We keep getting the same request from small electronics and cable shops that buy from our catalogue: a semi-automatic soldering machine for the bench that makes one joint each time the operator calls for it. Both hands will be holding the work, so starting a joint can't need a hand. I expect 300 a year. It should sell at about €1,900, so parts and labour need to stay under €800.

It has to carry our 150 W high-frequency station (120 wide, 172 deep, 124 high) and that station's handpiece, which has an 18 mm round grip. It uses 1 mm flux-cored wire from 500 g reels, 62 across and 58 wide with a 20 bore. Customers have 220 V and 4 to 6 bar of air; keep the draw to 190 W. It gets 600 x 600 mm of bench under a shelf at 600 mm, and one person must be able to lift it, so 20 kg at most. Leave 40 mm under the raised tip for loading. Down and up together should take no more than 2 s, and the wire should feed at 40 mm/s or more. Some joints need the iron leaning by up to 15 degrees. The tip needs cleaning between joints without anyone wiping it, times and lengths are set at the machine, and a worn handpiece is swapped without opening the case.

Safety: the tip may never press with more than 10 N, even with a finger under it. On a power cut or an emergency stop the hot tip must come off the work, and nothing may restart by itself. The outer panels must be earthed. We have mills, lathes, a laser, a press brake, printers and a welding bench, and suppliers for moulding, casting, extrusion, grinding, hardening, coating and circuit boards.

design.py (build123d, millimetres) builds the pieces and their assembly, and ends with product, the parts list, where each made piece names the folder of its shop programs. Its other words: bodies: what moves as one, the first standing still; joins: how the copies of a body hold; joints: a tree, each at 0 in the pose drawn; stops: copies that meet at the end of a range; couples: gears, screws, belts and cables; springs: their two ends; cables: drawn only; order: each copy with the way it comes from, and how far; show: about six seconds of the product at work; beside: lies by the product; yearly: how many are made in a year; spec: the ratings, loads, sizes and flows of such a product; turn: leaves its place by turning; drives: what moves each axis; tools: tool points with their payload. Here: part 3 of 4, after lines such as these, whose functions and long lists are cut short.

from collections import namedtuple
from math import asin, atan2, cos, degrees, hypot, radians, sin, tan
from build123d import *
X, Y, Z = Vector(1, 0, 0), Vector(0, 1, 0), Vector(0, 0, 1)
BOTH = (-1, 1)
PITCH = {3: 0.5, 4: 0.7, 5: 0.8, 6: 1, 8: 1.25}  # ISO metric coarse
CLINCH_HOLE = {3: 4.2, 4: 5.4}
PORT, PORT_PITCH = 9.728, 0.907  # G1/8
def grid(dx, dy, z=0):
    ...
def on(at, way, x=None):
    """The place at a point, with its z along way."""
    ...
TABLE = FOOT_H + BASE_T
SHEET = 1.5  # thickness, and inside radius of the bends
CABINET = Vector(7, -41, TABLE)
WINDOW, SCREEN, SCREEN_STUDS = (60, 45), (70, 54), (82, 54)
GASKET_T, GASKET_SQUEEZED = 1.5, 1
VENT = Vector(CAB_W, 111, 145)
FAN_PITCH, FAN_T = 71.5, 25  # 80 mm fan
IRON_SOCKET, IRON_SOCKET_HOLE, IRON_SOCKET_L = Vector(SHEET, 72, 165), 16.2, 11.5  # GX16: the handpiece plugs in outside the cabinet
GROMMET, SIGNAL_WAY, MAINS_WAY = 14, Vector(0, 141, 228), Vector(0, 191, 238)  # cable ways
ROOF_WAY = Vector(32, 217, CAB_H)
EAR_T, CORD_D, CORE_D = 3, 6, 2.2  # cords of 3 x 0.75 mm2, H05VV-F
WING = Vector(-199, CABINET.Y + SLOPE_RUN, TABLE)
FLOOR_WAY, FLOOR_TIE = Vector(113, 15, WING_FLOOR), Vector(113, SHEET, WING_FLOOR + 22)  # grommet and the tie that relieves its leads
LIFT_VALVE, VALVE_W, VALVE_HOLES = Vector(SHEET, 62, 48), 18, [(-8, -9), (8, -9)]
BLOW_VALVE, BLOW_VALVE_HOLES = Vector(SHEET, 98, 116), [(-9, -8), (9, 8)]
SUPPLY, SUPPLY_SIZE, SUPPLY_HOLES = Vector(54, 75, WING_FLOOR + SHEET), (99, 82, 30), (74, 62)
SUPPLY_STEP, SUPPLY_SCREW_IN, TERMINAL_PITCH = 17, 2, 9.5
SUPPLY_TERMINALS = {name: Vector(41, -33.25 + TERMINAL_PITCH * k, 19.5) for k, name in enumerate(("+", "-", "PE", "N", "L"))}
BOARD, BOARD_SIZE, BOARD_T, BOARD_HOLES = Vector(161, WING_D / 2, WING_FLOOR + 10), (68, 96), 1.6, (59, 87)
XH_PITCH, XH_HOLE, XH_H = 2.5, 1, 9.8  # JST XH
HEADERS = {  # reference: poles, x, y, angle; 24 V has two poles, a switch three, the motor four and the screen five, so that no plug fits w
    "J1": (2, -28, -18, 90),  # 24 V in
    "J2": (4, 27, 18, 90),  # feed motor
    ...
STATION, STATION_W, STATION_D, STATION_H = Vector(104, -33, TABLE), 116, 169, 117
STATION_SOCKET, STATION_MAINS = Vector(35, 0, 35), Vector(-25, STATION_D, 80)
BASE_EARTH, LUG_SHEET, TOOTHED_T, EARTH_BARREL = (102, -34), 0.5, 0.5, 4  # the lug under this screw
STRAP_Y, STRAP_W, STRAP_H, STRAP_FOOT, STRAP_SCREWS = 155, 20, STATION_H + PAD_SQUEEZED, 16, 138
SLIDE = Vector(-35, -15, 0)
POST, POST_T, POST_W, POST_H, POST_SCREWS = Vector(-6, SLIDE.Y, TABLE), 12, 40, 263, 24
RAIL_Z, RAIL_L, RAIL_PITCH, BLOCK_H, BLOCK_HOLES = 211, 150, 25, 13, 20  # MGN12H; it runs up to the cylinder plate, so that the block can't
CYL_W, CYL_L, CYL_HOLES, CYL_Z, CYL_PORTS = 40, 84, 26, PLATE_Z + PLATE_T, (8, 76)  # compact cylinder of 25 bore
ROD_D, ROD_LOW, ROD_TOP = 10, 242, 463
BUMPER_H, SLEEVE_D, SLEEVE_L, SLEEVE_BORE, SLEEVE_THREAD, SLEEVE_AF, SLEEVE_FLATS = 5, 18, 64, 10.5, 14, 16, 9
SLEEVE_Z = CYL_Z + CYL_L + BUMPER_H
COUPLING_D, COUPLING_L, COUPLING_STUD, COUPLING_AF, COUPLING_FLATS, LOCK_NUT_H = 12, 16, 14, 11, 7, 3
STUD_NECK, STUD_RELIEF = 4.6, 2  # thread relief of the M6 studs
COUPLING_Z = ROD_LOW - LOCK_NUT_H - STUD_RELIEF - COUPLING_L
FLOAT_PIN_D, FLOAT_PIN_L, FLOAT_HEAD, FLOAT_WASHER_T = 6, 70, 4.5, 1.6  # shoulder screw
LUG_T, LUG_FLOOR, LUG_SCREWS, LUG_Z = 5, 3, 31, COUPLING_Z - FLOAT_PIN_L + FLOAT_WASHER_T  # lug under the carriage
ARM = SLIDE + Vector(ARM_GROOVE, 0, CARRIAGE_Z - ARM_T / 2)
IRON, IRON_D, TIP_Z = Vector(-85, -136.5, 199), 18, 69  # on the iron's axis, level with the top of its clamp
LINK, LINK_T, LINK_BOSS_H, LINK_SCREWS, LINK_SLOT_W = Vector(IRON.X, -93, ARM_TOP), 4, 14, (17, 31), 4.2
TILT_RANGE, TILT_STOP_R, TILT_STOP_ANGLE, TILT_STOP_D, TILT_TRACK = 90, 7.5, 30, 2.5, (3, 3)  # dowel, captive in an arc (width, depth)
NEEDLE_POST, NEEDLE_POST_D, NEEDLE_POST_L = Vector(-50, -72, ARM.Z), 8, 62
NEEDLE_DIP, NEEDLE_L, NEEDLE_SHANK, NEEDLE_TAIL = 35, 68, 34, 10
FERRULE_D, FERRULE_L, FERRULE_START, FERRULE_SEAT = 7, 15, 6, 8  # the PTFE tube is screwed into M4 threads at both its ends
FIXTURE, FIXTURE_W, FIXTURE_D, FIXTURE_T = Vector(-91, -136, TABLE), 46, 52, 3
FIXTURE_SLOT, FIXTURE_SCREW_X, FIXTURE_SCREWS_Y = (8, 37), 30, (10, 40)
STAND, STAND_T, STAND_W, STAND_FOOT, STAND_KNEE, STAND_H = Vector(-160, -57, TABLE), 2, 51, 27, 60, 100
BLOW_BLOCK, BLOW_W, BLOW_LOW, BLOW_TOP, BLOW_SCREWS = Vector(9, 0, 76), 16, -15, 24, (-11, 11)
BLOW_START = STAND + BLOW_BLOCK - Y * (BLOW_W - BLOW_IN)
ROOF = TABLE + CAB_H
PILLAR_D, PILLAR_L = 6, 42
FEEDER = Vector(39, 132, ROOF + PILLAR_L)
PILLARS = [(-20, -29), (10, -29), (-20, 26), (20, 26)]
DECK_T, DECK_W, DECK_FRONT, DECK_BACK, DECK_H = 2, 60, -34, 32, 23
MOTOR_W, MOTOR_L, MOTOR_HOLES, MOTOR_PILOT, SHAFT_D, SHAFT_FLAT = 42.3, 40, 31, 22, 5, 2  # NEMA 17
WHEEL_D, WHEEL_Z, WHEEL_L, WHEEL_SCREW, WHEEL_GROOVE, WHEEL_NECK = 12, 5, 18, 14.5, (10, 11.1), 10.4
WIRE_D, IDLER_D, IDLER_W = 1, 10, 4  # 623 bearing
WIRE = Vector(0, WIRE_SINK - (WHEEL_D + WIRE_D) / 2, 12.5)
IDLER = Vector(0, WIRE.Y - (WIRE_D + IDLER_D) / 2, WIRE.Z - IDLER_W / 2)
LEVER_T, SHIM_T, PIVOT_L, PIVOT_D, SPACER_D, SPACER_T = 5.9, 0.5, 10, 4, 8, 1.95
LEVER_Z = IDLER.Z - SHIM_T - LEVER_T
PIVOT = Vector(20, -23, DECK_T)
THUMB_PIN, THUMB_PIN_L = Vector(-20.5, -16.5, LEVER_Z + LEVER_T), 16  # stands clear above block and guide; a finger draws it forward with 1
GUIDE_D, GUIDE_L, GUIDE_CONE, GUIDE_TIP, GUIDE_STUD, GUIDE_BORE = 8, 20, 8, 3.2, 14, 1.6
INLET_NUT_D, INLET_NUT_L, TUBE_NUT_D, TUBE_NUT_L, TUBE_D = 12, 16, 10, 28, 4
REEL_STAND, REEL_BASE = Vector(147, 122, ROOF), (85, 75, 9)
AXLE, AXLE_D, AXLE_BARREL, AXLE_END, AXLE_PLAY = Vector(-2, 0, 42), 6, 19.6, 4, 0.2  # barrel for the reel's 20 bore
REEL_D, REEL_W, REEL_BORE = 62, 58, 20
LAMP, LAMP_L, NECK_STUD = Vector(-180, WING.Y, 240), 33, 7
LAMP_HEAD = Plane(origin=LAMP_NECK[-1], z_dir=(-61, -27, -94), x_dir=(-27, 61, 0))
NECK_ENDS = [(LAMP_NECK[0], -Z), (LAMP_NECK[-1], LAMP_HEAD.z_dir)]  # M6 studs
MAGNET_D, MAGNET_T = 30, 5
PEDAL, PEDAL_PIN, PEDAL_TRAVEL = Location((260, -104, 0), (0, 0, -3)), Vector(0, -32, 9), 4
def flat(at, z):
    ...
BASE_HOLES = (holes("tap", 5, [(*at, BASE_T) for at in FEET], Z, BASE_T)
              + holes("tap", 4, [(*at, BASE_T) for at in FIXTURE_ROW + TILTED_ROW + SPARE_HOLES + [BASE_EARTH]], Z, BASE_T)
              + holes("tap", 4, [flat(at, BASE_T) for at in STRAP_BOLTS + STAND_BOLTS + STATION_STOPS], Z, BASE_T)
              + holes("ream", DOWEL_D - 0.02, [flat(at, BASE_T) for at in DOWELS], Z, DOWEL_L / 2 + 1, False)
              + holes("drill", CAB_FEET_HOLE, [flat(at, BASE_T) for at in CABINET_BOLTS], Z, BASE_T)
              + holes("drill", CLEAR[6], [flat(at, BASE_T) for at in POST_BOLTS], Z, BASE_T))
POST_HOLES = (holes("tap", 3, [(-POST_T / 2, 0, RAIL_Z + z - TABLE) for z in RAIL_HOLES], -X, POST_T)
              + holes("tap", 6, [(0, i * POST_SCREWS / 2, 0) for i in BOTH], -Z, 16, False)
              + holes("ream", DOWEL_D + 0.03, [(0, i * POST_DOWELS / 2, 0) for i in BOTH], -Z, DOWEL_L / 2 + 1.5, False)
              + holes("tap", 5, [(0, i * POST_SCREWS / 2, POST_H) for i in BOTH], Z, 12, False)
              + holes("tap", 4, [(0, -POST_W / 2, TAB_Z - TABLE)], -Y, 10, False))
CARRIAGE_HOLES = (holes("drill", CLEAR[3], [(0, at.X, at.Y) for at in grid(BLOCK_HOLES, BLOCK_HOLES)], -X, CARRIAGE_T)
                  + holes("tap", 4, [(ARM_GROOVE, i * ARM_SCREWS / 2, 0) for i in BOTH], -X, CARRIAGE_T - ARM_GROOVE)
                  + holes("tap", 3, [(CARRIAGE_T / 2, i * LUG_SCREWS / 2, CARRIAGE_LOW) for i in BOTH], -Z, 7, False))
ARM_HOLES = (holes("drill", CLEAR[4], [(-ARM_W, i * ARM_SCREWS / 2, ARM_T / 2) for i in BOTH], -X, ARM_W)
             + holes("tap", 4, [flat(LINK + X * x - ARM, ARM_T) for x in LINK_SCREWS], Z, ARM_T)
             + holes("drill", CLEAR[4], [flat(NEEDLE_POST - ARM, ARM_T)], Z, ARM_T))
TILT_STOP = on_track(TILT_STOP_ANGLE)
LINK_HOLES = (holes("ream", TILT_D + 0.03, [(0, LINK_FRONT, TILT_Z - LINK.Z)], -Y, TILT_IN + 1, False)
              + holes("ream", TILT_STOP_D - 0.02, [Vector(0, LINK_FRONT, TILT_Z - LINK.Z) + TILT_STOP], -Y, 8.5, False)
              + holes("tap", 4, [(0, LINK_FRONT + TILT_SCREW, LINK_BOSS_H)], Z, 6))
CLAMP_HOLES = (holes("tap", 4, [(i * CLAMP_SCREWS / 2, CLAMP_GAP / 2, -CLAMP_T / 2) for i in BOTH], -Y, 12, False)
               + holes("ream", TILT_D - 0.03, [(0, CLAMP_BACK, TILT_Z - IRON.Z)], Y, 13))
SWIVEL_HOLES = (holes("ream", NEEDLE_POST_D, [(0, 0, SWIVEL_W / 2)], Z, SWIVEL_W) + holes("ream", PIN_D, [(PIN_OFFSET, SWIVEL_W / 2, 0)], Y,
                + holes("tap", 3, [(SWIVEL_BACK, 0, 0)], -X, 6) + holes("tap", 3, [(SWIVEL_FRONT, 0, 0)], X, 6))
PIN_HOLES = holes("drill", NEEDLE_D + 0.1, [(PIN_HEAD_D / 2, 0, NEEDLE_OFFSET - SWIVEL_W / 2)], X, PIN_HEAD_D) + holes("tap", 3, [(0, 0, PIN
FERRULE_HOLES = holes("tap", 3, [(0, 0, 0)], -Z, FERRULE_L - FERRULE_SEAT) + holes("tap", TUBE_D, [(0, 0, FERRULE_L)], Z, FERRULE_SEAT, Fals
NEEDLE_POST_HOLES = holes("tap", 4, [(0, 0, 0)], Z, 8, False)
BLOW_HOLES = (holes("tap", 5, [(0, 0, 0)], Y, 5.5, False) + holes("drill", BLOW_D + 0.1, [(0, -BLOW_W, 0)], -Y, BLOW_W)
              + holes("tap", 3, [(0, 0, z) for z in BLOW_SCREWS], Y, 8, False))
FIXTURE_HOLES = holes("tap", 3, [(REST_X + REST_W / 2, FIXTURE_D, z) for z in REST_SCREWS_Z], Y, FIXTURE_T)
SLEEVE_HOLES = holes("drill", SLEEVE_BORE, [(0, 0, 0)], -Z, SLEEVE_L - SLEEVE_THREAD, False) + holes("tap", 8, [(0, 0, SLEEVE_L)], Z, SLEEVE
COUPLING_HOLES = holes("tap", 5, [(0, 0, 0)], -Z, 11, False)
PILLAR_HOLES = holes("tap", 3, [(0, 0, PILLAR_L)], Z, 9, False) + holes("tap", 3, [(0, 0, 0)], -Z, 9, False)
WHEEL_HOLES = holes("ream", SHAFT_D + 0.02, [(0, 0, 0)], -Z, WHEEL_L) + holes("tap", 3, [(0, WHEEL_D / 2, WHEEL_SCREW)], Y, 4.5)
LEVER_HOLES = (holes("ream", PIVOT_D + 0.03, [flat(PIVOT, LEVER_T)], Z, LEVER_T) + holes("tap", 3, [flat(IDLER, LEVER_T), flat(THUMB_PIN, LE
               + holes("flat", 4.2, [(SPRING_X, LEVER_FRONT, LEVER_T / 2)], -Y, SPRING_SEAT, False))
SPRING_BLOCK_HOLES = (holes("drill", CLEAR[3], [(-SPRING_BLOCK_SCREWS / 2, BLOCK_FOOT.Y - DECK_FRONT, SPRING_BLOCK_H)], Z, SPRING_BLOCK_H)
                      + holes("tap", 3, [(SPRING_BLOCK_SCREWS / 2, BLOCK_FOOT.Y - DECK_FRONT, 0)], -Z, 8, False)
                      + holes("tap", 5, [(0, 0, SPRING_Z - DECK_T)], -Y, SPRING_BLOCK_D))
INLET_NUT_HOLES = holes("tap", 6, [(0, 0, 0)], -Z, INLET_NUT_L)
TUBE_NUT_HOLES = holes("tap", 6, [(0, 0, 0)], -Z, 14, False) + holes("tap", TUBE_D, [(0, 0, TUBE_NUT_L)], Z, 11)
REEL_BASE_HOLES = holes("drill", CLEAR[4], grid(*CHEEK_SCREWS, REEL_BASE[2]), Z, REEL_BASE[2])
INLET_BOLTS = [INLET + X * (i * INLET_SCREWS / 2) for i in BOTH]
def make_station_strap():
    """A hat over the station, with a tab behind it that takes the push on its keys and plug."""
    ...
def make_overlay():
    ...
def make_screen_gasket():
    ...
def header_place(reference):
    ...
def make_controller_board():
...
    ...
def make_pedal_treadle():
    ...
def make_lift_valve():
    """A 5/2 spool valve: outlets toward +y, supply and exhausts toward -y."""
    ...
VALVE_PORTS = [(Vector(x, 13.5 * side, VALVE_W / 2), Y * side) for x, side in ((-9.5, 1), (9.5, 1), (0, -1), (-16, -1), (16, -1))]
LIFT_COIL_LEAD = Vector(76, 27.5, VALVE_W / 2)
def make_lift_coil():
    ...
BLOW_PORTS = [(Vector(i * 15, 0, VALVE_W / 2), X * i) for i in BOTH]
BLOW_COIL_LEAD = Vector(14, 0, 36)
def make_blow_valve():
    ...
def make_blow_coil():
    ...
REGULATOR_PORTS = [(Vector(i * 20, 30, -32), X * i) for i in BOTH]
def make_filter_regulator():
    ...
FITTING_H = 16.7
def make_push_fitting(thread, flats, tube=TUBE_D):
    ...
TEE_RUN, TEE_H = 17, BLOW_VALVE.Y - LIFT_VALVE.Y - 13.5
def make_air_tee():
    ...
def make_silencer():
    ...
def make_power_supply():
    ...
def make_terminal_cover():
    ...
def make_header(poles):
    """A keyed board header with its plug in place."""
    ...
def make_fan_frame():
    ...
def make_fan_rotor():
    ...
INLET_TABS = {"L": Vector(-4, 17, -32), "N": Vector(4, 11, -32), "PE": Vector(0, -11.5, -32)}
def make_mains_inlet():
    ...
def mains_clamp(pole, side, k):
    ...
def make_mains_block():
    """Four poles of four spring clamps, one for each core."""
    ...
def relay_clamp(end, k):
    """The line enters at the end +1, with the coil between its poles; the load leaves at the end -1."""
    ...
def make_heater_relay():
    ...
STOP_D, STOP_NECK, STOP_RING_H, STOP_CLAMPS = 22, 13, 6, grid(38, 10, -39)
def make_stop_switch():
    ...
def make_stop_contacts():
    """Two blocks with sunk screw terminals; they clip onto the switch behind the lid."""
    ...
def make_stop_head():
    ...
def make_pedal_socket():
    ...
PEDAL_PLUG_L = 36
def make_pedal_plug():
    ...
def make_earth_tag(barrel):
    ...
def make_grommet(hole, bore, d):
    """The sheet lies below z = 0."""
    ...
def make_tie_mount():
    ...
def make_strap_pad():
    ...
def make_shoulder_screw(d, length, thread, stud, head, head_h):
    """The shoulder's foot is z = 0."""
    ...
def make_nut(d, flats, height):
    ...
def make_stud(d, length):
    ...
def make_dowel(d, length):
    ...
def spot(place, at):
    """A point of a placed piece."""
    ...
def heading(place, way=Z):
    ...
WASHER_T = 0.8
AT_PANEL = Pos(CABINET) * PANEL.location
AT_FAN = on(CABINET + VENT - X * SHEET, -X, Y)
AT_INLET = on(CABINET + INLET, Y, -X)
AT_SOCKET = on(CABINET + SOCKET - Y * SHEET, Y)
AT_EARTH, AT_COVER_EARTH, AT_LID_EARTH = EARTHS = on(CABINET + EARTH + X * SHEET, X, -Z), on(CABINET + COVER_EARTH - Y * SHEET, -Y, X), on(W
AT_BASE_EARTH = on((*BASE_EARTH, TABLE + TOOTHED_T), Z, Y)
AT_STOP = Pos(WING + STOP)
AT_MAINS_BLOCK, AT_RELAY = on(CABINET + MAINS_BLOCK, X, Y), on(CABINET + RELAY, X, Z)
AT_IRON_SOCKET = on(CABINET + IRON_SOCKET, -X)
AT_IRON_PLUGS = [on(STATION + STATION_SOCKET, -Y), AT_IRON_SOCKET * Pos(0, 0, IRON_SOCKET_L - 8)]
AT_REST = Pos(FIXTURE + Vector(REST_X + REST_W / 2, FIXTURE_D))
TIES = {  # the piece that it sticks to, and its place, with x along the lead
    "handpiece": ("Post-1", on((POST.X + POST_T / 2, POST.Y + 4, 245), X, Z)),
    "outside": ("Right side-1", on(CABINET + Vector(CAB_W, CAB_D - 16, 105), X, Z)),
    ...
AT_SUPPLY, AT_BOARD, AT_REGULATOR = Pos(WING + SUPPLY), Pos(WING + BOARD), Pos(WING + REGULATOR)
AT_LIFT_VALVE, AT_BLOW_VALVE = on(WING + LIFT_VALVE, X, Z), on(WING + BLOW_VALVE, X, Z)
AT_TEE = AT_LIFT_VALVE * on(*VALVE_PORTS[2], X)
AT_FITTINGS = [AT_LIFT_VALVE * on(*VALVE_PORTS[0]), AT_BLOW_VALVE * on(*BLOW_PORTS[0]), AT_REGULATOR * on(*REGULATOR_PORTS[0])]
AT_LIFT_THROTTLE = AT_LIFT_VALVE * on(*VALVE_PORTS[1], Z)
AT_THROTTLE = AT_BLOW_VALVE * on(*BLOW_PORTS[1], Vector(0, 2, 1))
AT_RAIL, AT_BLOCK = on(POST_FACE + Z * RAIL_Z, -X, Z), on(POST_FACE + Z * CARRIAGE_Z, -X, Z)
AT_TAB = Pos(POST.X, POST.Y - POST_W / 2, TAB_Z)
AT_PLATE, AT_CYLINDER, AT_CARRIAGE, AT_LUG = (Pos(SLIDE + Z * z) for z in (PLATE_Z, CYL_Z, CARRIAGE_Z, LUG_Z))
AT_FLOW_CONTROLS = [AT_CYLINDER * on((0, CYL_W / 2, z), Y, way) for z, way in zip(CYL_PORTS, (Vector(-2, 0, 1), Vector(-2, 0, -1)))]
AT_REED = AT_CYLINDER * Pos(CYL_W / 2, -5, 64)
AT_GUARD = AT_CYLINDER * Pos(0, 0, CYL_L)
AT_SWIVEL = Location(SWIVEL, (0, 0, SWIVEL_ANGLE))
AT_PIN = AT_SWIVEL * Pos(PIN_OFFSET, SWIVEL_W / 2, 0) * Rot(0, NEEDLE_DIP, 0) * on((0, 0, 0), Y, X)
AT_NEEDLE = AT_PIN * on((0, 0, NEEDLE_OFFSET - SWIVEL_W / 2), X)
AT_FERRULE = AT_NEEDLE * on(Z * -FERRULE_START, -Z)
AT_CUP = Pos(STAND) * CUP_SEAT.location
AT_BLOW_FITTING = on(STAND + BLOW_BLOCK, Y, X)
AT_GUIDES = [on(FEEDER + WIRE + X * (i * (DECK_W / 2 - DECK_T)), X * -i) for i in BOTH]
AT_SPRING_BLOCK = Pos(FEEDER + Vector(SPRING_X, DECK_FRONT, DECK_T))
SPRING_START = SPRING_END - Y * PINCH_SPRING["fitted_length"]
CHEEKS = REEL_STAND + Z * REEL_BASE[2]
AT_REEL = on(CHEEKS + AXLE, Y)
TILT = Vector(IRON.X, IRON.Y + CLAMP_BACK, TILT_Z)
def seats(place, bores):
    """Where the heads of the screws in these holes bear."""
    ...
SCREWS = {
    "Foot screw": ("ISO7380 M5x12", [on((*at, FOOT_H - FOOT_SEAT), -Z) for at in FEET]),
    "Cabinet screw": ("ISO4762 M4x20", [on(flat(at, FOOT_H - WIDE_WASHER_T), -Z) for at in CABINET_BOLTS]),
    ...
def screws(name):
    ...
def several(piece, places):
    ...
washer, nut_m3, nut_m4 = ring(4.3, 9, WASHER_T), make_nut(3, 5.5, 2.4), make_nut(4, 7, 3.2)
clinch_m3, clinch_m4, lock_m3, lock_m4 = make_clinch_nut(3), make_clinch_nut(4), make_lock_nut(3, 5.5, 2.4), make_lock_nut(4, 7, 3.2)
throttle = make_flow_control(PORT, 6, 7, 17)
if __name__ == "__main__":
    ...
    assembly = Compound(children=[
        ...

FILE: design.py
        *several(make_grommet(GROMMET, 10, 18), [on(CABINET + at, -X) for at in (SIGNAL_WAY, MAINS_WAY)] + [Pos(CABINET + ROOF_WAY), Pos(WING + FLOOR_WAY + Z * SHEET)]),  # Grommet
        *several(make_tie_mount(), [at for _, at in TIES.values()]),  # Tie mount
        AT_PANEL * make_overlay(),  # Overlay-1
        AT_PANEL * Pos(0, 0, -SHEET - GASKET_T) * make_screen_gasket(),  # Screen gasket-1
        AT_PANEL * make_screen(),  # Screen-1
        AT_PANEL * make_screen_board(),  # Screen board-1
        *several(ring(3, CLINCH_HOLE[3], 6), [AT_PANEL * on(at, -Z) for at in grid(*SCREEN_STUDS)]),  # Screen standoff
        *screws("Screen screw"),  # Screen screw
        AT_FAN * make_fan_frame(),  # Fan frame-1
        AT_FAN * make_fan_rotor(),  # Fan rotor-1
        *several(make_stud(4, 35), [AT_FAN * Pos(at) for at in grid(FAN_PITCH, FAN_PITCH, -SHEET)]),  # Fan stud
        *several(lock_m4, [AT_FAN * Pos(at) for at in grid(FAN_PITCH, FAN_PITCH, FAN_T)]),  # Fan nut
        *several(make_stud(4, 12), [at * Pos(0, 0, -SHEET) for at in EARTHS]),  # Earth stud
        *several(make_earth_tag(EARTH_BARREL), EARTHS),  # Earth tag
        *several(ring(4.3, 8, TOOTHED_T), [at * Pos(0, 0, LUG_SHEET) for at in EARTHS] + [Pos(*BASE_EARTH, TABLE)]),  # Toothed washer
        *several(nut_m4, [at * Pos(0, 0, LUG_SHEET + TOOTHED_T) for at in EARTHS]),  # Earth nut
        AT_BASE_EARTH * make_earth_tag(3.2),  # Base earth tag-1
        *screws("Base earth screw"),  # Base earth screw
        AT_INLET * make_mains_inlet(),  # Mains inlet-1
        *screws("Inlet screw"),  # Inlet screw
        *several(nut_m3, [on(CABINET + at - Y * SHEET, -Y, Z) for at in INLET_BOLTS]),  # Mains inlet nut
        AT_SOCKET * make_pedal_socket(),  # Pedal socket-1
        AT_SOCKET * Pos(0, 0, SHEET) * make_nut(12, 14, 2),  # Socket nut-1
        AT_SOCKET * make_pedal_plug(),  # Pedal plug-1
        AT_STOP * make_stop_switch(),  # Stop switch-1
        AT_STOP * make_stop_head(),  # Stop head-1
        AT_STOP * Pos(0, 0, -SHEET - STOP_RING_H) * ring(STOP_D, 29, STOP_RING_H),  # Stop ring-1
        AT_STOP * make_stop_contacts(),  # Stop contacts-1
        AT_MAINS_BLOCK * make_mains_block(),  # Mains block-1
        AT_RELAY * make_heater_relay(),  # Heater relay-1
        *screws("Wall screw"),  # Wall screw
        AT_SUPPLY * make_power_supply(),  # Power supply-1
        AT_SUPPLY * make_terminal_cover(),  # Terminal cover-1
        *several(ring(3.2, 9, WASHER_T), [AT_SUPPLY * on(at, -Z) for at in grid(*SUPPLY_HOLES, -SHEET)]),  # Supply washer
        *screws("Supply screw"),  # Supply screw
        AT_BOARD * make_controller_board(),  # Controller board-1
        *several(ring(3, CLINCH_HOLE[3], 10), [AT_BOARD * Pos(at) for at in grid(*BOARD_HOLES, -10)]),  # Board standoff
        *screws("Board screw"),  # Board screw
        *several(make_header(2), [AT_BOARD * header_place(name) for name in HEADERS if HEADERS[name][0] == 2]),  # Two pole connector
        *several(make_header(3), [AT_BOARD * header_place(name) for name in HEADERS if HEADERS[name][0] == 3]),  # Three pole connector
        *several(make_header(4), [AT_BOARD * header_place(name) for name in HEADERS if HEADERS[name][0] == 4]),  # Four pole connector
        *several(make_header(5), [AT_BOARD * header_place(name) for name in HEADERS if HEADERS[name][0] == 5]),  # Five pole connector
        Pos(STATION) * make_station_case(),  # Station case-1
        Pos(STATION) * make_station_panel(),  # Station panel-1
        Pos(STATION + STATION_MAINS) * make_station_plug(),  # Station connector-1
        Pos(STATION + Vector(STATION_ROCKER[0], -1.5, STATION_ROCKER[1])) * make_station_rocker(),  # Station rocker-1
        *several(make_station_key(), [Pos(STATION + Vector(STATION_KEYS[0] + 14.5 * k, 0, STATION_KEYS[1])) for k in (-1, 0, 1)]),  # Station key
        on(STATION + STATION_SOCKET, -Y) * make_station_socket(),  # Station socket-1
        AT_IRON_SOCKET * make_iron_socket(),  # Iron socket-1
        AT_IRON_SOCKET * Pos(0, 0, SHEET) * make_nut(16, 18, 2),  # Iron socket nut-1
        *several(make_iron_plug(), AT_IRON_PLUGS),  # Iron plug
        *several(make_plug_ring(), AT_IRON_PLUGS),  # Plug ring
        *screws("Station stop"),  # Station stop
        Pos(STATION + Y * STRAP_Y) * make_station_strap(),  # Station strap-1
        *several(make_strap_pad(), [Pos(STATION + Vector(i * 42, STRAP_Y, STRAP_H)) for i in BOTH]),  # Strap pad
        *screws("Strap screw"),  # Strap screw
        AT_LIFT_VALVE * make_lift_valve(),  # Lift valve-1
        AT_LIFT_VALVE * make_lift_coil(),  # Lift coil-1
        *screws("Lift valve screw"),  # Lift valve screw
        *several(lock_m3, [AT_LIFT_VALVE * Pos(*at, VALVE_W) for at in VALVE_HOLES]),  # Valve nut
        AT_TEE * make_air_tee(),  # Air tee-1
        *several(make_silencer(), [AT_LIFT_VALVE * on(*port, Z) for port in VALVE_PORTS[3:]]),  # Silencer
        AT_LIFT_THROTTLE * throttle,  # Lift throttle-1
        AT_BLOW_VALVE * make_blow_valve(),  # Blow valve-1
        AT_BLOW_VALVE * make_blow_coil(),  # Blow coil-1
        AT_THROTTLE * throttle,  # Blow throttle-1
        *screws("Blow valve screw"),  # Blow valve screw
        AT_REGULATOR * make_filter_regulator(),  # Filter regulator-1
        *screws("Regulator screw"),  # Regulator screw
        *several(make_push_fitting(PORT, 13), AT_FITTINGS),  # Air fitting
        AT_REGULATOR * on(*REGULATOR_PORTS[1]) * make_push_fitting(PORT, 14, 8),  # Supply fitting-1
        Pos(POST) * make_post(),  # Post-1
        *screws("Post screw"),  # Post screw
        AT_TAB * on(Y * -SHEET, -Y) * washer,  # Tab washer-1
        *screws("Tab screw"),  # Tab screw
        AT_RAIL * make_rail(),  # Rail-1
        AT_BLOCK * make_rail_block(),  # Rail block-1
        AT_BLOCK * make_ball_returns(),  # Ball returns-1
        *screws("Rail screw"),  # Rail screw
        AT_PLATE * make_cylinder_plate(),  # Cylinder plate-1
        *screws("Plate screw"),  # Plate screw
        AT_CYLINDER * make_cylinder_body(),  # Cylinder body-1
        AT_CYLINDER * make_cylinder_rod(),  # Cylinder rod-1
        *screws("Cylinder screw"),  # Cylinder screw
        AT_CYLINDER * Pos(0, 0, CYL_L) * ring(ROD_D + 0.5, 20, BUMPER_H),  # Bumper-1

        AT_GUARD * make_sleeve_guard(),  # Sleeve guard-1
        *screws("Guard screw"),  # Guard screw
        Pos(SLIDE + Z * SLEEVE_Z) * make_stop_sleeve(),  # Stop sleeve-1
        Pos(SLIDE + Z * (SLEEVE_Z + SLEEVE_L)) * make_nut(8, 13, 6.8),  # Sleeve nut-1
        *several(make_flow_control(5, 4, 5, 14), AT_FLOW_CONTROLS),  # Flow control
        AT_REED * make_reed_switch(),  # Reed switch-1
        Pos(SLIDE + Z * COUPLING_Z) * make_rod_coupling(),  # Rod coupling-1
        Pos(SLIDE + Z * (ROD_LOW - LOCK_NUT_H)) * make_nut(6, 10, LOCK_NUT_H),  # Coupling nut-1
        on(SLIDE + Z * COUPLING_Z, -Z) * make_shoulder_screw(FLOAT_PIN_D, FLOAT_PIN_L, 5, 9.5, 10, FLOAT_HEAD),  # Float pin-1
        AT_LUG * Pos(0, 0, -FLOAT_WASHER_T) * ring(6.4, 12, FLOAT_WASHER_T),  # Float washer-1
        AT_LUG * Pos(0, 0, LUG_FLOOR) * make_float_spring(),  # Float spring-1
        AT_LUG * make_float_lug(),  # Float lug-1
        *screws("Lug screw"),  # Lug screw
        AT_CARRIAGE * make_carriage_plate(),  # Carriage plate-1
        *screws("Carriage screw"),  # Carriage screw
        Pos(ARM) * make_arm(),  # Arm-1
        *screws("Arm screw"),  # Arm screw
        Pos(LINK) * make_slotted_link(),  # Slotted link-1
        *several(washer, [Pos(LINK + Vector(x, 0, LINK_T)) for x in LINK_SCREWS]),  # Link washer
        *screws("Link screw"),  # Link screw
        *screws("Tilt screw"),  # Tilt screw
        on(TILT, Y) * make_tilt_pin(),  # Tilt pin-1
        on(TILT + TILT_STOP - Y * 2.5, Y) * make_dowel(TILT_STOP_D, 10),  # Tilt stop-1
        Pos(IRON) * make_iron_clamp(),  # Iron clamp-1
        Pos(IRON) * make_clamp_cap(),  # Clamp cap-1
        *screws("Clamp screw"),  # Clamp screw
        Pos(IRON) * make_iron_handle(),  # Iron handle-1
        Pos(IRON) * make_iron_ring(),  # Iron ring-1
        Pos(IRON) * make_iron_boot(),  # Iron boot-1
        Pos(IRON) * make_iron_nut(),  # Iron collar-1
        Pos(IRON) * make_iron_barrel(),  # Iron barrel-1
        Pos(IRON) * make_iron_tip(),  # Iron tip-1
        Pos(NEEDLE_POST) * make_needle_post(),  # Needle post-1
        *screws("Needle post screw"),  # Needle post screw
        AT_SWIVEL * make_swivel_block(),  # Swivel block-1
        *screws("Swivel screw"),  # Swivel screw
        *screws("Pitch screw"),  # Pitch screw
        AT_PIN * make_needle_pin(),  # Needle pin-1
        AT_NEEDLE * make_needle(),  # Needle-1
        AT_FERRULE * make_needle_ferrule(),  # Needle ferrule-1
        *screws("Needle screw"),  # Needle screw
        Pos(FIXTURE) * make_fixture(),  # Fixture-1
        *several(washer, [Pos(FIXTURE + Vector(FIXTURE_SCREW_X, y, FIXTURE_T)) for y in FIXTURE_SCREWS_Y]),  # Fixture washer
        *screws("Fixture screw"),  # Fixture screw
        AT_REST * make_work_rest(),  # Work rest-1
        *screws("Rest screw"),  # Rest screw
        Pos(STAND) * make_cup_stand(),  # Cup stand-1
        *screws("Stand screw"),  # Stand screw
        AT_CUP * make_dross_cup(),  # Dross cup-1
        *screws("Cup screw"),  # Cup screw
        AT_CUP * on(Z * -STAND_T, -Z) * nut_m4,  # Cup nut-1
        Pos(STAND + BLOW_BLOCK) * make_blow_block(),  # Blow block-1
        *screws("Blow block screw"),  # Blow block screw
        Pos(BLOW_START) * make_blow_tube(),  # Blow tube-1
        AT_BLOW_FITTING * make_push_fitting(5, 10),  # Blow fitting-1
        *several(make_pillar(), [Pos(FEEDER + Vector(*at, -PILLAR_L)) for at in PILLARS]),  # Pillar
        *screws("Pillar screw"),  # Pillar screw
        Pos(FEEDER) * make_feeder_deck(),  # Feeder deck-1
        *screws("Deck screw"),  # Deck screw
        Pos(FEEDER) * make_feed_motor(),  # Feed motor-1
        Pos(FEEDER) * make_feed_rotor(),  # Feed rotor-1
        *screws("Motor screw"),  # Motor screw
        Pos(FEEDER + Z * WHEEL_Z) * make_feed_wheel(),  # Feed wheel-1
        *screws("Wheel screw"),  # Wheel screw
        Pos(FEEDER + Z * LEVER_Z) * make_pinch_lever(),  # Pinch lever-1
        Pos(FEEDER + THUMB_PIN) * make_shoulder_screw(PIVOT_D, THUMB_PIN_L, 3, 5, 7, 3),  # Thumb pin-1
        *several(make_lever_spacer(), [Pos(FEEDER + PIVOT + Z * z) for z in (0, PIVOT_L - SPACER_T)]),  # Lever spacer
        Pos(FEEDER + PIVOT) * make_shoulder_screw(PIVOT_D, PIVOT_L, 3, 7, 7, 3),  # Lever pivot-1
        on(FEEDER + Vector(flat(PIVOT, 0)), -Z, Vector(1, 1, 0)) * lock_m3,  # Pivot nut-1
        *several(ring(3.1, 5, SHIM_T), [Pos(FEEDER + IDLER + Z * z) for z in (-SHIM_T, IDLER_W)]),  # Idler shim
        Pos(FEEDER + IDLER) * ring(3, 5.2, IDLER_W),  # Idler inner ring-1
        Pos(FEEDER + IDLER) * ring(5.3, IDLER_D, IDLER_W),  # Idler outer ring-1
        *screws("Idler screw"),  # Idler screw
        AT_SPRING_BLOCK * make_spring_block(),  # Spring block-1
        *screws("Spring block screw"),  # Spring block screw
        *screws("Block foot screw"),  # Block foot screw
        on(SPRING_START, Y) * make_pinch_spring(),  # Pinch spring-1
        *screws("Pinch screw"),  # Pinch screw
        seats(AT_SPRING_BLOCK, SPRING_BLOCK_HOLES)[-1] * make_nut(5, 8, 2.5),  # Pinch nut-1
        *several(make_wire_guide(), AT_GUIDES),  # Wire guide
        on(FEEDER + WIRE + X * (DECK_W / 2), X) * make_inlet_nut(),  # Inlet nut-1
        on(FEEDER + WIRE - X * (DECK_W / 2), -X) * make_tube_nut(),  # Tube nut-1
        on(FEEDER + WIRE, X) * make_solder_wire(),  # Solder wire-1
        Pos(REEL_STAND) * make_reel_base(),  # Reel base-1
        Pos(CHEEKS) * make_front_cheek(),  # Front cheek-1
        Pos(CHEEKS) * make_rear_cheek(),  # Rear cheek-1
        *screws("Cheek screw"),  # Cheek screw
        *several(nut_m4, [on(flat(REEL_STAND + hole.at, ROOF - SHEET), -Z) for hole in REEL_BASE_HOLES]),  # Cheek nut
        AT_REEL * make_reel_axle(),  # Reel axle-1
        AT_REEL * make_reel(),  # Reel-1
        AT_REEL * Pos(0, 0, 2.5 - REEL_W / 2) * make_reel_winding(),  # Reel winding-1
        Pos(LAMP) * make_lamp_base(),  # Lamp base-1
        on(LAMP, -Y) * make_dowel(MAGNET_D, MAGNET_T),  # Lamp magnet-1
        Pos(LAMP - Y * LAMP_L) * make_lamp_switch(),  # Lamp switch-1
        Pos(LAMP) * make_lamp_neck(),  # Lamp neck-1
        Pos(LAMP) * LAMP_HEAD.location * make_lamp_head(),  # Lamp head-1
        PEDAL * make_pedal_base(),  # Pedal base-1
        PEDAL * make_pedal_treadle(),  # Pedal treadle-1
    ])


# ---------------------------------------------------------------- Parts list

def thread(d, at, way, length, male=False, pitch=None):
    """A thread that starts at a point and runs along way."""
    return {"male": male, "d": d, "pitch": pitch or PITCH[d], "from": list(Vector(at)), "to": list(Vector(at) + way * length)}


def ports(places):
    return [thread(PORT, at, -way, 8, pitch=PORT_PITCH) for at, way in places]


def made(name, material, finish, bores=(), threads=()):
    tapped = [thread(hole.d, hole.at, -hole.way, hole.depth) for hole in bores if hole.kind == "tap"] + list(threads)
    return {name: {"folder": name.lower().replace(" ", "_"), "material": material, "finish": finish, **({"threads": tapped} if tapped else {})}}


def bought(name, material, finish, grams, threads=(), **more):
    return {"bought": name, "material": material, "finish": finish, "grams": grams, **({"threads": list(threads)} if threads else {}), **more}


ALUMINIUM, STEEL, STAINLESS, STAINLESS_BAR = "aluminium 6061-T6", "steel DC01", "stainless steel 304", "stainless steel 303"
WHITE = "#e8e7e2 paint"
PORT_STUD = [thread(PORT, (0, 0, 0), -Z, 6, True, PORT_PITCH)]
M5_STUD = [thread(5, (0, 0, 0), -Z, 4, True)]
THE_STATION = "high-frequency soldering station 220 V 150 W, 80 to 600 C, fused, with temperature control"
THE_IRON = "induction soldering handpiece 150 W with thermocouple and tip"
THE_PLUG = "GX16 cable plug, 5 pins, with boot"
THE_SCREEN = "serial touchscreen module 2.8 inch, 5 V 0.6 W"
THE_CYLINDER = "compact through-rod air cylinder 25 x 50, magnetic piston, both ends tapped M5"
THE_RAIL = "profile rail and carriage miniature 12, long, 150 long, 3.72 kN"
THE_MOTOR = "NEMA 17 stepper motor 42 x 40 with plug, D shaft 5, 1.2 A, 0.42 N m"
THE_SUPPLY = "enclosed power supply 24 V 50 W, 2.2 A, 99 x 82 x 30"
THE_FAN = "axial fan 80 x 25, 24 V 2.4 W"
THE_STOP = "keyed emergency stop button 22 mm, 40 mm head, latching, 2 NC, 3 A"
THE_LIFT_VALVE = "pneumatic solenoid valve 5/2, spring return, G1/8, 24 V DC 3 W"
THE_BLOW_VALVE = "pneumatic solenoid valve 2/2, closed at rest, G1/8, 24 V DC 3 W"
THE_LAMP = "LED gooseneck machine lamp 24 V 2 W, with switch"
THE_PEDAL = "foot switch, momentary, spring return, 10 A 250 V, 79 x 88"
THE_REEL = "reel of flux-cored solder wire 1 mm, 500 g"

PIECES = {
    **made("Base plate", ALUMINIUM, WHITE, BASE_HOLES),
    **made("Cabinet shell", STEEL, WHITE),
    **made("Left side", STEEL, WHITE),
    **made("Right side", STEEL, WHITE),
    **made("Rear cover", STEEL, WHITE),
    **made("Wing body", STEEL, WHITE),
    **made("Wing leg", STEEL, WHITE),
    **made("Wing lid", STEEL, WHITE),
    **made("Post tab", STEEL, WHITE),
    **made("Station strap", "galvanised steel DX51D", "zinc steel"),
    **made("Overlay", "PET", "#dcd23c plastic"),
    **made("Screen gasket", "foam", "black rubber"),
    **made("Controller board", "FR4", "green plastic"),
    **made("Post", ALUMINIUM, "aluminium", POST_HOLES),
    **made("Cylinder plate", ALUMINIUM, "aluminium"),
    **made("Stop sleeve", STAINLESS_BAR, "polished stainless steel", SLEEVE_HOLES),
    **made("Sleeve guard", "acetal (POM)", "white plastic"),
    **made("Rod coupling", STAINLESS_BAR, "stainless steel", COUPLING_HOLES, [thread(6, (0, 0, COUPLING_L + STUD_RELIEF), Z, COUPLING_STUD - STUD_RELIEF, True)]),
    **made("Float spring", STAINLESS, "stainless steel"),
    **made("Float lug", ALUMINIUM, "aluminium"),
    **made("Carriage plate", ALUMINIUM, "aluminium", CARRIAGE_HOLES),
    **made("Arm", ALUMINIUM, "aluminium", ARM_HOLES),
    **made("Slotted link", ALUMINIUM, "aluminium", LINK_HOLES),
    **made("Iron clamp", ALUMINIUM, "aluminium", CLAMP_HOLES),
    **made("Clamp cap", ALUMINIUM, "aluminium"),
    **made("Tilt pin", STAINLESS_BAR, "stainless steel"),
    **made("Needle post", STAINLESS_BAR, "stainless steel", NEEDLE_POST_HOLES),
    **made("Swivel block", ALUMINIUM, "aluminium", SWIVEL_HOLES),
    **made("Needle pin", STAINLESS_BAR, "stainless steel", PIN_HOLES),
    **made("Needle ferrule", STAINLESS_BAR, "stainless steel", FERRULE_HOLES),
    **made("Fixture", STAINLESS, "stainless steel", FIXTURE_HOLES),
    **made("Work rest", STAINLESS, "stainless steel"),
    **made("Cup stand", STAINLESS, "stainless steel"),
    **made("Dross cup", STAINLESS, "polished stainless steel"),
    **made("Blow block", ALUMINIUM, "aluminium", BLOW_HOLES),
    **made("Blow tube", "copper", "copper"),
    **made("Feeder deck", STAINLESS, "stainless steel"),
    **made("Pillar", "brass C360", "brass", PILLAR_HOLES),
    **made("Feed wheel", "steel C45", "steel", WHEEL_HOLES),
    **made("Pinch lever", ALUMINIUM, "aluminium", LEVER_HOLES),
    **made("Lever spacer", "brass C360", "brass"),
    **made("Spring block", ALUMINIUM, "aluminium", SPRING_BLOCK_HOLES),
    **made("Pinch spring", "spring steel", "steel"),
    **made("Wire guide", "acetal (POM)", "white plastic", threads=[thread(6, (0, 0, -STUD_RELIEF), -Z, GUIDE_STUD - STUD_RELIEF, True)]),
    **made("Inlet nut", ALUMINIUM, "aluminium", INLET_NUT_HOLES),
    **made("Tube nut", "acetal (POM)", "white plastic", TUBE_NUT_HOLES),
    **made("Reel base", ALUMINIUM, "#26272b paint"),
    **made("Front cheek", STEEL, "black paint"),
    **made("Rear cheek", STEEL, "black paint"),
    **made("Reel axle", "acetal (POM)", "black plastic"),
    **{name: {"bought": size, "finish": "stainless steel"} for name, (size, _) in SCREWS.items()},
    **{name: {"bought": "CLINCH M4"} for name in ("Foot clinch nut", "Regulator clinch nut", "Wall clinch nut")},
    **{name: {"bought": "CLINCH M3"} for name in ("Cover clinch nut", "Lid clinch nut")},
    **{name: {"bought": "ISO4032 M4"} for name in ("Earth nut", "Cup nut", "Cheek nut")},
    **{name: {"bought": "ISO10511 M3"} for name in ("Pivot nut", "Valve nut")},
    **{name: {"bought": "ISO7089 M4"} for name in ("Tab washer", "Link washer", "Fixture washer")},
    **{name: {"bought": "BEARING 623"} for name in ("Idler inner ring", "Idler outer ring")},
    "Screen standoff": {"bought": "STANDOFF M3x6"},
    "Board standoff": {"bought": "STANDOFF M3x10"},
    "Fan stud": {"bought": "STUD M4x35", "finish": WHITE},
    "Earth stud": {"bought": "STUD M4x12", "finish": WHITE},  # only the flush head is coated: the thread and the lug's seat are masked
    "Fan nut": {"bought": "ISO10511 M4"},
    "Mains inlet nut": {"bought": "ISO4032 M3"},
    "Sleeve nut": {"bought": "ISO4032 M8"},
    "Coupling nut": {"bought": "ISO4035 M6"},
    "Pinch nut": {"bought": "ISO4035 M5"},
    "Float washer": {"bought": "ISO7089 M6"},
    "Lamp magnet": {"bought": "MAGNET 30x5"},
    "Tilt stop": bought("hardened dowel pin 2.5 m6 x 10, steel, ISO 8734", "bearing steel 100Cr6", "ground steel", 0.39),
    "Dowel": bought("hardened dowel pin 5 m6 x 16, steel, ISO 8734", "bearing steel 100Cr6", "ground steel", 2.4),
    "Cabinet washer": bought("heavy washer DIN 7349 M4, 12 x 1.6, zinc steel", "steel", "zinc steel", 1.2),
    "Thumb pin": bought("shoulder screw 4 x 16, M3 x 5, 12.9", "alloy steel 12.9", "steel", 2.6, [thread(3, (0, 0, -1.5), -Z, 3.5, True)]),
    "Float pin": bought("shoulder screw 6 x 70, M5, 12.9", "alloy steel 12.9", "blackened steel", 19.3, [thread(5, (0, 0, -2.4), -Z, 7.1, True)]),
    "Lever pivot": bought("shoulder screw 4 x 10, M3, 12.9", "alloy steel 12.9", "steel", 2.1, [thread(3, (0, 0, -1.5), -Z, 5.5, True)]),
    "Strap pad": bought("self-adhesive EPDM foam pad 20 x 20 x 4", "foam rubber", "black rubber", 0.3),
    "Idler shim": bought("shim ring 3 x 5 x 0.5", "steel", "steel", 0.05),
    "Foot": bought("rubber foot 25 x 12 with moulded-in washer, M5", "rubber", "black rubber", 6),
    "Grommet": bought("rubber grommet for a 14 mm hole, 14 x 10, 1.5 mm panel", "rubber", "black rubber", 1.1, flexible=True),
    "Tie mount": bought("self-adhesive cable tie mount 20 x 20", "pa6", "white plastic", 0.7),  # each has a cable tie round its leads
    "Base earth tag": bought("bare earth ring lug M4 for a 0.75 mm2 core", "copper", "nickel", 0.6),
    "Earth tag": bought("insulated earth ring lug M4 for a 0.75 mm2 core", "copper", "red plastic", 0.8),
    "Toothed washer": bought("toothed lock washer M4, DIN 6798 A", "steel", "zinc steel", 0.14),
    "Screen": bought(THE_SCREEN, "glass", "#9fb0d0 plastic", 25),
    "Screen board": bought(THE_SCREEN, "FR4", "green plastic", 22),
    "Fan frame": bought(THE_FAN, "pbt", "black plastic", 44),
    "Fan rotor": bought(THE_FAN, "pbt", "black plastic", 30),
    "Mains inlet": bought("IEC appliance inlet with switch and fuse, C14, 10 A, screwed", "pa6", "black plastic", 30),
    "Pedal socket": bought("GX12 panel socket, 2 pins", "zinc", "chrome", 6, [thread(12, (0, 0, 0), Z, 9.5, True, 1)]),
    "Socket nut": bought("panel nut M12 x 1", "brass", "chrome", 1, [thread(12, (0, 0, 0), Z, 2, pitch=1)]),
    "Pedal plug": bought("GX12 cable plug, 2 pins", "zinc", "chrome", 10, [thread(12, (0, 0, 4.5), Z, 5, pitch=1)]),
    "Stop switch": bought(THE_STOP, "pa6", "yellow plastic", 14, [thread(STOP_D, (0, 0, -SHEET), -Z, STOP_NECK - SHEET, True, 1.5)]),
    "Stop head": bought(THE_STOP, "pa6", "red plastic", 14),
    "Stop ring": bought(THE_STOP, "pa6", "grey plastic", 4, [thread(STOP_D, (0, 0, 0), Z, STOP_RING_H, pitch=1.5)]),
    "Stop contacts": bought(THE_STOP, "pa6", "grey plastic", 28),
    "Mains block": bought("chassis terminal block, 4 poles of 4 spring clamps, finger-safe, 500 V 24 A", "pa6", "white plastic", 30),
    "Heater relay": bought("flange-mounted power relay, 2 NO, 250 V 25 A, coil 24 V DC 1.9 W, covered screw terminals", "pbt", "black plastic", 120),
    "Iron socket": bought("GX16 panel socket, 5 pins", "zinc", "chrome", 12, [thread(16, (0, 0, 0), Z, IRON_SOCKET_L, True, 1)]),
    "Iron socket nut": bought("panel nut M16 x 1", "brass", "chrome", 1.4, [thread(16, (0, 0, 0), Z, 2, pitch=1)]),
    "Power supply": bought(THE_SUPPLY, "aluminium", "aluminium", 230, [thread(3, at, Z, SUPPLY_SCREW_IN) for at in grid(*SUPPLY_HOLES)]),
    "Terminal cover": bought(THE_SUPPLY, "pc", "clear", 1.5),
    "Supply washer": bought("large or penny washer ISO7093 M3, 9 x 0.8, zinc steel", "steel", "zinc steel", 0.35),
    "Two pole connector": bought("JST XH header with plug, 2 poles, 3 A", "pa6", "white plastic", 0.5),
    "Three pole connector": bought("JST XH header with plug, 3 poles, 3 A", "pa6", "white plastic", 0.7),
    "Four pole connector": bought("JST XH header with plug, 4 poles, 3 A", "pa6", "white plastic", 0.9),
    "Five pole connector": bought("JST XH header with plug, 5 poles, 3 A", "pa6", "white plastic", 1.1),
    "Station case": bought(THE_STATION, "aluminium", "#4a4d55 paint", 2900),
    "Station panel": bought(THE_STATION, "pc", "#1c1c1e plastic", 15),
    "Station rocker": bought(THE_STATION, "pc", "red plastic", 3),
    "Station key": bought(THE_STATION, "pc", "#3f9db0 plastic", 0.3),
    "Station socket": bought(THE_STATION, "zinc", "chrome", 9, [thread(16, (0, 0, 2), Z, 6, True, 1)]),
    "Station connector": bought("angled IEC C13 cable connector, rewireable, 10 A", "pa6", "black plastic", 20),
    "Iron plug": bought(THE_PLUG, "pvc", "black plastic", 4),
    "Plug ring": bought(THE_PLUG, "zinc", "chrome", 6, [thread(16, (0, 0, 2.5), Z, 5.5, pitch=1)]),
    "Lift valve": bought(THE_LIFT_VALVE, "aluminium", "aluminium", 66, ports(VALVE_PORTS)),
    "Lift coil": bought(THE_LIFT_VALVE, "pa6 over copper", "black plastic", 55),
    "Blow valve": bought(THE_BLOW_VALVE, "aluminium", "black paint", 35, ports(BLOW_PORTS) + [thread(3, (*at, 0), Z, 8) for at in BLOW_VALVE_HOLES]),
    "Blow coil": bought(THE_BLOW_VALVE, "pa6 over copper", "black plastic", 65),
    "Filter regulator": bought("air filter-regulator G1/8 with gauge and bracket, 0.5 to 8.5 bar", "aluminium", "dark grey paint", 220, ports(REGULATOR_PORTS)),
    "Air fitting": bought("push-in pneumatic fitting G1/8, 4 mm tube, straight, 10 bar", "brass", "nickel", 9, PORT_STUD),
    "Supply fitting": bought("push-in pneumatic fitting G1/8, 8 mm tube, short", "brass", "nickel", 12, PORT_STUD),
    "Blow fitting": bought("push-in pneumatic fitting M5, 4 mm tube, straight, 10 bar", "brass", "nickel", 5, M5_STUD),
    "Air tee": bought("push-in branch tee G1/8, 4 mm tube, swivelling", "pbt", "black plastic", 12, PORT_STUD),
    "Silencer": bought("sintered bronze silencer G1/8", "brass", "brass", 6, PORT_STUD),
    "Flow control": bought("meter-out flow control elbow M5, 4 mm tube, swivelling, low-speed needle with lock nut", "brass", "nickel", 9, M5_STUD),
    "Lift throttle": bought("meter-out flow control elbow G1/8, 4 mm tube, swivelling, needle with lock nut", "brass", "nickel", 18, PORT_STUD),
    "Blow throttle": bought("meter-out flow control elbow G1/8, 4 mm tube, swivelling", "brass", "nickel", 18, PORT_STUD),
    "Cylinder body": bought(THE_CYLINDER, "aluminium", "aluminium", 226, [thread(5, at, Z, 12) for at in grid(CYL_HOLES, CYL_HOLES)] + [thread(5, at, -Z, 12) for at in grid(CYL_HOLES, CYL_HOLES, CYL_L)] + [thread(5, (0, CYL_W / 2, z), -Y, 5) for z in CYL_PORTS]),
    "Cylinder rod": bought(THE_CYLINDER, "steel", "chrome", 130, [thread(6, (0, 0, ROD_LOW - CYL_Z), Z, 12), thread(8, (0, 0, CYL_L + 3), Z, ROD_TOP - CYL_Z - CYL_L - 3, True)]),
    "Bumper": bought("urethane stop washer 10.5 x 20 x 5", "polyurethane", "#ddd8c8 plastic", 1.4),
    "Reed switch": bought("cylinder reed switch 24 V with groove clip", "pa6", "black plastic", 8),
    "Rail": bought(THE_RAIL, "bearing steel", "ground steel", 97),
    "Rail block": bought(THE_RAIL, "bearing steel", "ground steel", 50, [thread(3, at, -Z, 4) for at in grid(BLOCK_HOLES, BLOCK_HOLES, BLOCK_H)]),
    "Ball returns": bought(THE_RAIL, "acetal", "#2f8f5b plastic", 4),
    "Iron handle": bought(THE_IRON, "pps", "#55575a plastic", 45),
    "Iron ring": bought(THE_IRON, "pps", "#2f8f7a plastic", 3),
    "Iron boot": bought(THE_IRON, "pvc", "black plastic", 4),
    "Iron collar": bought(THE_IRON, "bakelite", "#33343c plastic", 5),
    "Iron barrel": bought(THE_IRON, "stainless steel", "stainless steel", 22),
    "Iron tip": bought(THE_IRON, "copper", "nickel", 3),
    "Needle": bought("solder guide needle for 1 mm wire, 3 mm shank, M3 tail", "stainless steel", "stainless steel", 4, [thread(3, (0, 0, -NEEDLE_TAIL), Z, 5, True)]),
    "Feed motor": bought(THE_MOTOR, "laminated steel", "black paint", 220, [thread(3, at, -Z, 5) for at in grid(MOTOR_HOLES, MOTOR_HOLES)]),
    "Feed rotor": bought(THE_MOTOR, "steel", "ground steel", 60),
    "Solder wire": bought("flux-cored solder wire 1 mm", "tin", "zinc steel", 0.5),
    "Reel": bought(THE_REEL, "ps", "#4a4fb0 plastic", 25),
    "Reel winding": bought(THE_REEL, "tin", "steel", 500),
    "Lamp base": bought(THE_LAMP, "abs", "white plastic", 36, [thread(6, *NECK_ENDS[0], NECK_STUD + 1)]),
    "Lamp switch": bought(THE_LAMP, "pa6", "black plastic", 2),
    "Lamp neck": bought(THE_LAMP, "steel", "white plastic", 25, [thread(6, *end, NECK_STUD, True) for end in NECK_ENDS]),
    "Lamp head": bought(THE_LAMP, "abs", "white plastic", 30, [thread(6, (0, 0, 0), Z, NECK_STUD + 1)]),
    "Pedal base": bought(THE_PEDAL, "abs", "#77787a plastic", 70),
    "Pedal treadle": bought(THE_PEDAL, "abs", "#97989b plastic", 35),
}


# ---------------------------------------------------------------- Cables and tubes

def cable(d, finish, *stops):
    """Each stop is (point, direction), or (point, direction, body) where it moves."""
    return {"d": d, "finish": finish, "through": [[body[0] if body else "frame", list(Vector(at)), list(Vector(way).normalized())] for at, way, *body in stops]}


def leaving(place, at, way=Z):
    return spot(place, at), heading(place, way)


def entering(place, at, way=Z):
    return spot(place, at), -heading(place, way)


def plug(reference, x=0):
    return leaving(AT_BOARD * header_place(reference), (x, 0, XH_H))


def wall(way, y, z, toward):
    """Straight through a grommet of the cabinet's left wall, beside its middle."""
    middle = CABINET + way + Vector(SHEET / 2, y, z)
    return (middle - toward * 3, toward), (middle + toward * 3, toward)


def floor(x, y):
    """Down past the tie and through the grommet of the wing's floor, beside its middle."""
    middle = WING + FLOOR_WAY + Vector(x, y, SHEET / 2)
    return (WING + FLOOR_TIE + Vector(x, y + 5, 0), -Z), (middle + Z * 3, -Z), (middle - Z * 3, -Z)


def terminal(name):
    """In under the supply's terminal cover."""
    screw = spot(AT_SUPPLY, SUPPLY_TERMINALS[name])
    return (screw + X * 8, -X), (screw + X * 3, -X)


def back(stops):
    return [(at, -Vector(way)) for at, way in stops[::-1]]


def signal_way(k):
    """Five leads lie in a ring in this grommet."""
    place = (Y * 3).rotate(Axis.X, 72 * k)
    return wall(SIGNAL_WAY, place.Y, place.Z, X)


def tied(name, d=CORD_D):
    return [leaving(TIES[name][1], (i * 6, 0, 1.1 + d / 2), X) for i in BOTH]


def clamped(pole, side, k):
    """Into the mains block, from above (side 1) or below."""
    return entering(AT_MAINS_BLOCK, mains_clamp(pole, side, k), Y * side)


def switched(end, k):
    return entering(AT_RELAY, relay_clamp(end, k), X * end)


def stop_clamp(k):
    return entering(AT_STOP, STOP_CLAMPS[k], X * STOP_CLAMPS[k].X)


def cord(stops, first, last=()):
    """A sheathed cord, and at each end the short ways of its live, neutral and earth core to their terminals."""
    ends = ((back(stops)[-1], first), (stops[-1], last))
    return [cable(CORD_D, "grey plastic", *stops)] + [cable(CORE_D, colour, end, *way) for end, ways in ends for colour, way in zip((LIVE, NEUTRAL, GROUND), ways)]


LIVE, NEUTRAL, GROUND, BLACK, AIR = "brown plastic", "blue plastic", "#7fb82a plastic", "black rubber", "#e4e0d4 plastic"
EARTH_LUG = (19, 0, EARTH_BARREL / 2)
MOUTH = Z * FITTING_H

CABLES = [
    # Mains: from insulated push-on receptacles on the inlet, by a loop that lets the cover be set aside, to the block
    *cord([((114, 138, 212), (1, 0.4, -0.4)), *tied("inlet"), ((106, 180, 136), (-1, -0.2, 0)), ((78, 175, 164), Z), ((70, 154, 240), (-0.2, -0.4, 1)), ((36, 129, 279), (-1, -0.3, 0.1)), *tied("mains"), ((19, 128, 226), (0.5, 0.3, -1))],
          [[entering(AT_INLET, INLET_TABS[pole], -Z)] for pole in ("L", "N", "PE")], [[clamped(pole, 1, -1)] for pole in ("L", "N", "PE")]),
    # From the block along the wing's rear wall, clear of the board, to the supply
    *cord([((39, 153, 234), (-0.3, 0, 1)), *wall(MAINS_WAY, 1.2, 0, -X), *tied("wing"), *tied("supply"), ((-84, 162, 208), (0, -1, -0.2))],
          [[clamped(pole, 1, 1)] for pole in ("L", "N", "PE")], [terminal(pole) for pole in ("L", "N", "PE")]),
    # From the block through both poles of the relay to the station's connector, which grips the sheath
    cable(CORE_D, LIVE, *back([clamped("L", -1, 1)]), switched(1, 1)),
    cable(CORE_D, NEUTRAL, *back([clamped("N", -1, 1)]), switched(1, -1)),
    *cord([((55, 166, 37), (1, 0.1, -0.9)), *tied("station"), ((119, 156, 62), Z), ((128, 151, 126), (-0.4, -0.1, 1)), ((96, 147, 142), (-1, -0.1, -0.3)), (STATION + STATION_MAINS + Vector(0, 9, 15), -Z)],
          [[switched(-1, 1)], [switched(-1, -1)], [((30, 183, 70), Z), ((24, 183, 130), Z), clamped("PE", -1, 1)]]),

    # Earth: a core of its own from the block to cabinet, base, cover and lid
    cable(CORE_D, GROUND, leaving(AT_EARTH, EARTH_LUG, X), clamped("PE2", 1, 1)),
    cable(CORE_D, GROUND, leaving(AT_BASE_EARTH, (19, 0, 1.6), X), ((102, 134, 26.1), Y), ((75, 148, 26.1), -X), ((24, 137, 70), Z), ((24, 137, 125), Z), clamped("PE2", -1, -1)),
    cable(CORE_D, GROUND, leaving(AT_COVER_EARTH, EARTH_LUG, X), ((140, 170, 188), (1, -1, 0)), ((125, 150, 170), -X), ((50, 178, 150), (-1, 0.2, 0)), clamped("PE2", -1, 1)),
    cable(CORE_D, GROUND, leaving(AT_LID_EARTH, EARTH_LUG, X), ((-150, 146, 284), -Y), ((-100, 130, 280), X), *wall(MAINS_WAY, -3.2, 1.5, X), ((30, 144, 262), (1, -0.2, -0.3)), ((52, 156, 240), (0, 0.5, -1)), clamped("PE2", 1, -1)),
    # 24 V: both poles from the supply through the stop button to the board, with slack to lift the lid aside
    cable(2, "red plastic", *back(terminal("+")), ((-86, 99, 229), Z), ((-150, 140, 246), -X), ((-181, 114, 256), -Y), stop_clamp(1)),
    cable(2, "black plastic", *back(terminal("-")), ((-86, 108, 229), Z), ((-150, 150, 246), -X), ((-190, 114, 256), -Y), stop_clamp(0)),
    cable(2, "red plastic", *back([stop_clamp(3)]), ((-50, 98, 272), X), ((-30, 113, 272), Y), ((-50, 122, 262), (-1, -0.3, -0.5)), *back([plug("J1", -XH_PITCH / 2)])),
    cable(2, "black plastic", *back([stop_clamp(2)]), ((-48, 92, 272), X), ((-25, 113, 272), Y), ((-50, 127, 262), (-1, -0.3, -0.5)), *back([plug("J1", XH_PITCH / 2)])),
    # Feed motor, touchscreen, fan, pedal socket and the relay's coil
    cable(3, BLACK, plug("J2"), ((-14, 122, 248), (0, -1, 0.5)), *signal_way(1), ((39, 125, 282), Y), (CABINET + ROOF_WAY - Z * 4, Z), (CABINET + ROOF_WAY + Z * 14, Z),
          ((39, 166, 321.5), -Y), (FEEDER + MOTOR_PLUG, -Z)),
    cable(3, "grey plastic", plug("J3"), ((-14, 113, 243), (0, -1, 1)), *signal_way(2), entering(AT_PANEL, SCREEN_PLUG, -Z)),
    cable(3, BLACK, plug("J8"), *signal_way(3), ((150, 95, 245), X), (CABINET + VENT + Vector(-12, 22, 40), -Z)),
    cable(3, "grey plastic", plug("J6"), *signal_way(4), ((125, 125, 185), (0.4, 0.3, -1)), ((145, 150, 95), -Z), entering(AT_SOCKET, Z * -10, -Z)),
    cable(3, BLACK, plug("J11"), ((-18, 130, 253), (1, -0.9, 0.2)), *signal_way(0), ((44, 112, 220), (0, 0.4, -1)), switched(1, 0)),
    # Lift valve, blow valve, reed switch and lamp
    cable(3, BLACK, plug("J4"), ((-70, 79, 234), (-1, -0.8, 0.2)), *floor(2, 2), ((-120, 84, 176), -X), entering(AT_LIFT_VALVE, LIFT_COIL_LEAD, X)),
    cable(3, BLACK, plug("J5"), ((-66, 79, 239), -X), *floor(-2, 2), ((-115, 110, 180), (-1, 1, 0)), entering(AT_BLOW_VALVE, BLOW_COIL_LEAD, X)),
    cable(2.6, BLACK, plug("J7"), ((-58, 76, 245), -X), *floor(2, -2), ((-62, 50, 176), (1, -1, 0)), ((-12, 14, 235), (0.2, -0.1, 1)), ((-5, 9, 305), Z), ((-8, 7, 340), (-0.1, -0.1, 1)), entering(AT_REED, (3.5, 15, -7), Y)),
    cable(3.2, "white plastic", plug("J9"), ((-54, 76, 251), -X), *floor(-2, -2), ((-125, 52, 165), (-1, -0.3, 0)), (LAMP + Vector(0, -12, -19), Z)),
    # Pedal lead
    cable(4.5, "grey plastic", leaving(PEDAL, PEDAL_LEAD, Y), ((245, -14, 4), (-1, 0.8, 0)), ((150, 100, 3), Y), ((150, 200, 3), Y), ((150, 262, 16), (-0.2, 0.6, 0.5)), ((133, 266, 48), (-0.5, -0.7, 0.5)),
          entering(AT_SOCKET, Z * PEDAL_PLUG_L)),
    # Iron: an extension that stays in the machine runs from the station's face back through the bay to the socket in the left side
    cable(5, BLACK, leaving(AT_IRON_PLUGS[0], Z * IRON_PLUG_L), ((158, -83, 55), (1, 0.1, -0.4)), ((168, -46, 40), (-0.1, 1, -0.5)), *tied("bay", 5), *tied("extension", 5),
          ((160, 14, 178), (-1, 0.3, 0.4)), entering(AT_IRON_SOCKET, Z * IRON_SOCKET_BACK, -Z)),
    # The handpiece's own lead lies wholly outside: from its plug up the post and over to the handpiece
    # Its spare length hangs in a loop behind the post, and is drawn up through the loosely closed tie when the iron is tilted
    cable(5, BLACK, leaving(AT_IRON_PLUGS[1], Z * IRON_PLUG_L), ((-50, 49, 160), -Z), ((-50, 49, 125), -Z), ((-24, 32, 95), (1, -0.6, 0)), ((2, 15, 125), Z), ((3, -1, 205), (0, -0.4, 1)),
          *tied("handpiece", 5), ((5, -2, 275), Z), ((4, -16, 299), (0, -1, 1)), ((-31, -98, 372), (-0.6, -0.8, 0), "link"), (IRON + Z * IRON_TOP, -Z, "iron")),
    # Air: regulator to tee, tee to blow valve, its throttle to the blow block, lift valve to the upper end of the cylinder, its throttle to the lower
    cable(TUBE_D, AIR, leaving(AT_FITTINGS[2], MOUTH), ((-186, 218, 175), -Z), ((-182, 202, 60), (0, -0.2, -1)), ((-184, 175, 35), (-0.25, -1, 0)), entering(AT_TEE, (-TEE_RUN, 0, TEE_H), -X)),
    cable(TUBE_D, AIR, leaving(AT_TEE, (TEE_RUN, 0, TEE_H), X), entering(AT_FITTINGS[1], MOUTH)),
    cable(TUBE_D, AIR, leaving(AT_THROTTLE, ELBOW, X), ((-160, 60, 130), (0.2, -1, -0.8)), entering(AT_BLOW_FITTING, MOUTH)),
    cable(TUBE_D, AIR, leaving(AT_FITTINGS[0], MOUTH), ((-164, 2, 140), (0, -0.3, 1)), ((-148, -5, 220), (0.3, 0, 1)), ((-99, 10, 333), (0.55, 0.1, 1)), entering(AT_FLOW_CONTROLS[1], ELBOW, X)),
    cable(TUBE_D, AIR, leaving(AT_LIFT_THROTTLE, ELBOW, X), ((-151, 76, 81), (-0.2, -1, 0)), ((-160, 6, 142), (0, -0.3, 1)), ((-143, -3, 220), (0.3, 0, 1)), ((-104, 9, 308), (0.6, 0.1, 1)),
          entering(AT_FLOW_CONTROLS[0], ELBOW, X)),
    # Solder: reel to feeder, and the PTFE tube from the feeder to the needle
    cable(WIRE_D, "zinc steel", (CHEEKS + AXLE + Vector(-8, 3.5, WINDING_D / 2 - 1), (-1, 0, -0.33)), (FEEDER + WIRE + X * (SOLDER_BEHIND + 4), -X),
          (FEEDER + WIRE + X * SOLDER_BEHIND, -X, "wire")),
    cable(TUBE_D, "white plastic", (FEEDER + WIRE - X * (DECK_W / 2 + TUBE_NUT_L), -X), ((-96, 88, 334), (-0.5, -1, -0.3)), ((-66, -8, 180), (0.3, -0.6, -1), "head"), ((-41, -42, 150), (1, -1, -0.4), "head"),
          (*entering(AT_FERRULE, Z * FERRULE_L), "needle")),
]
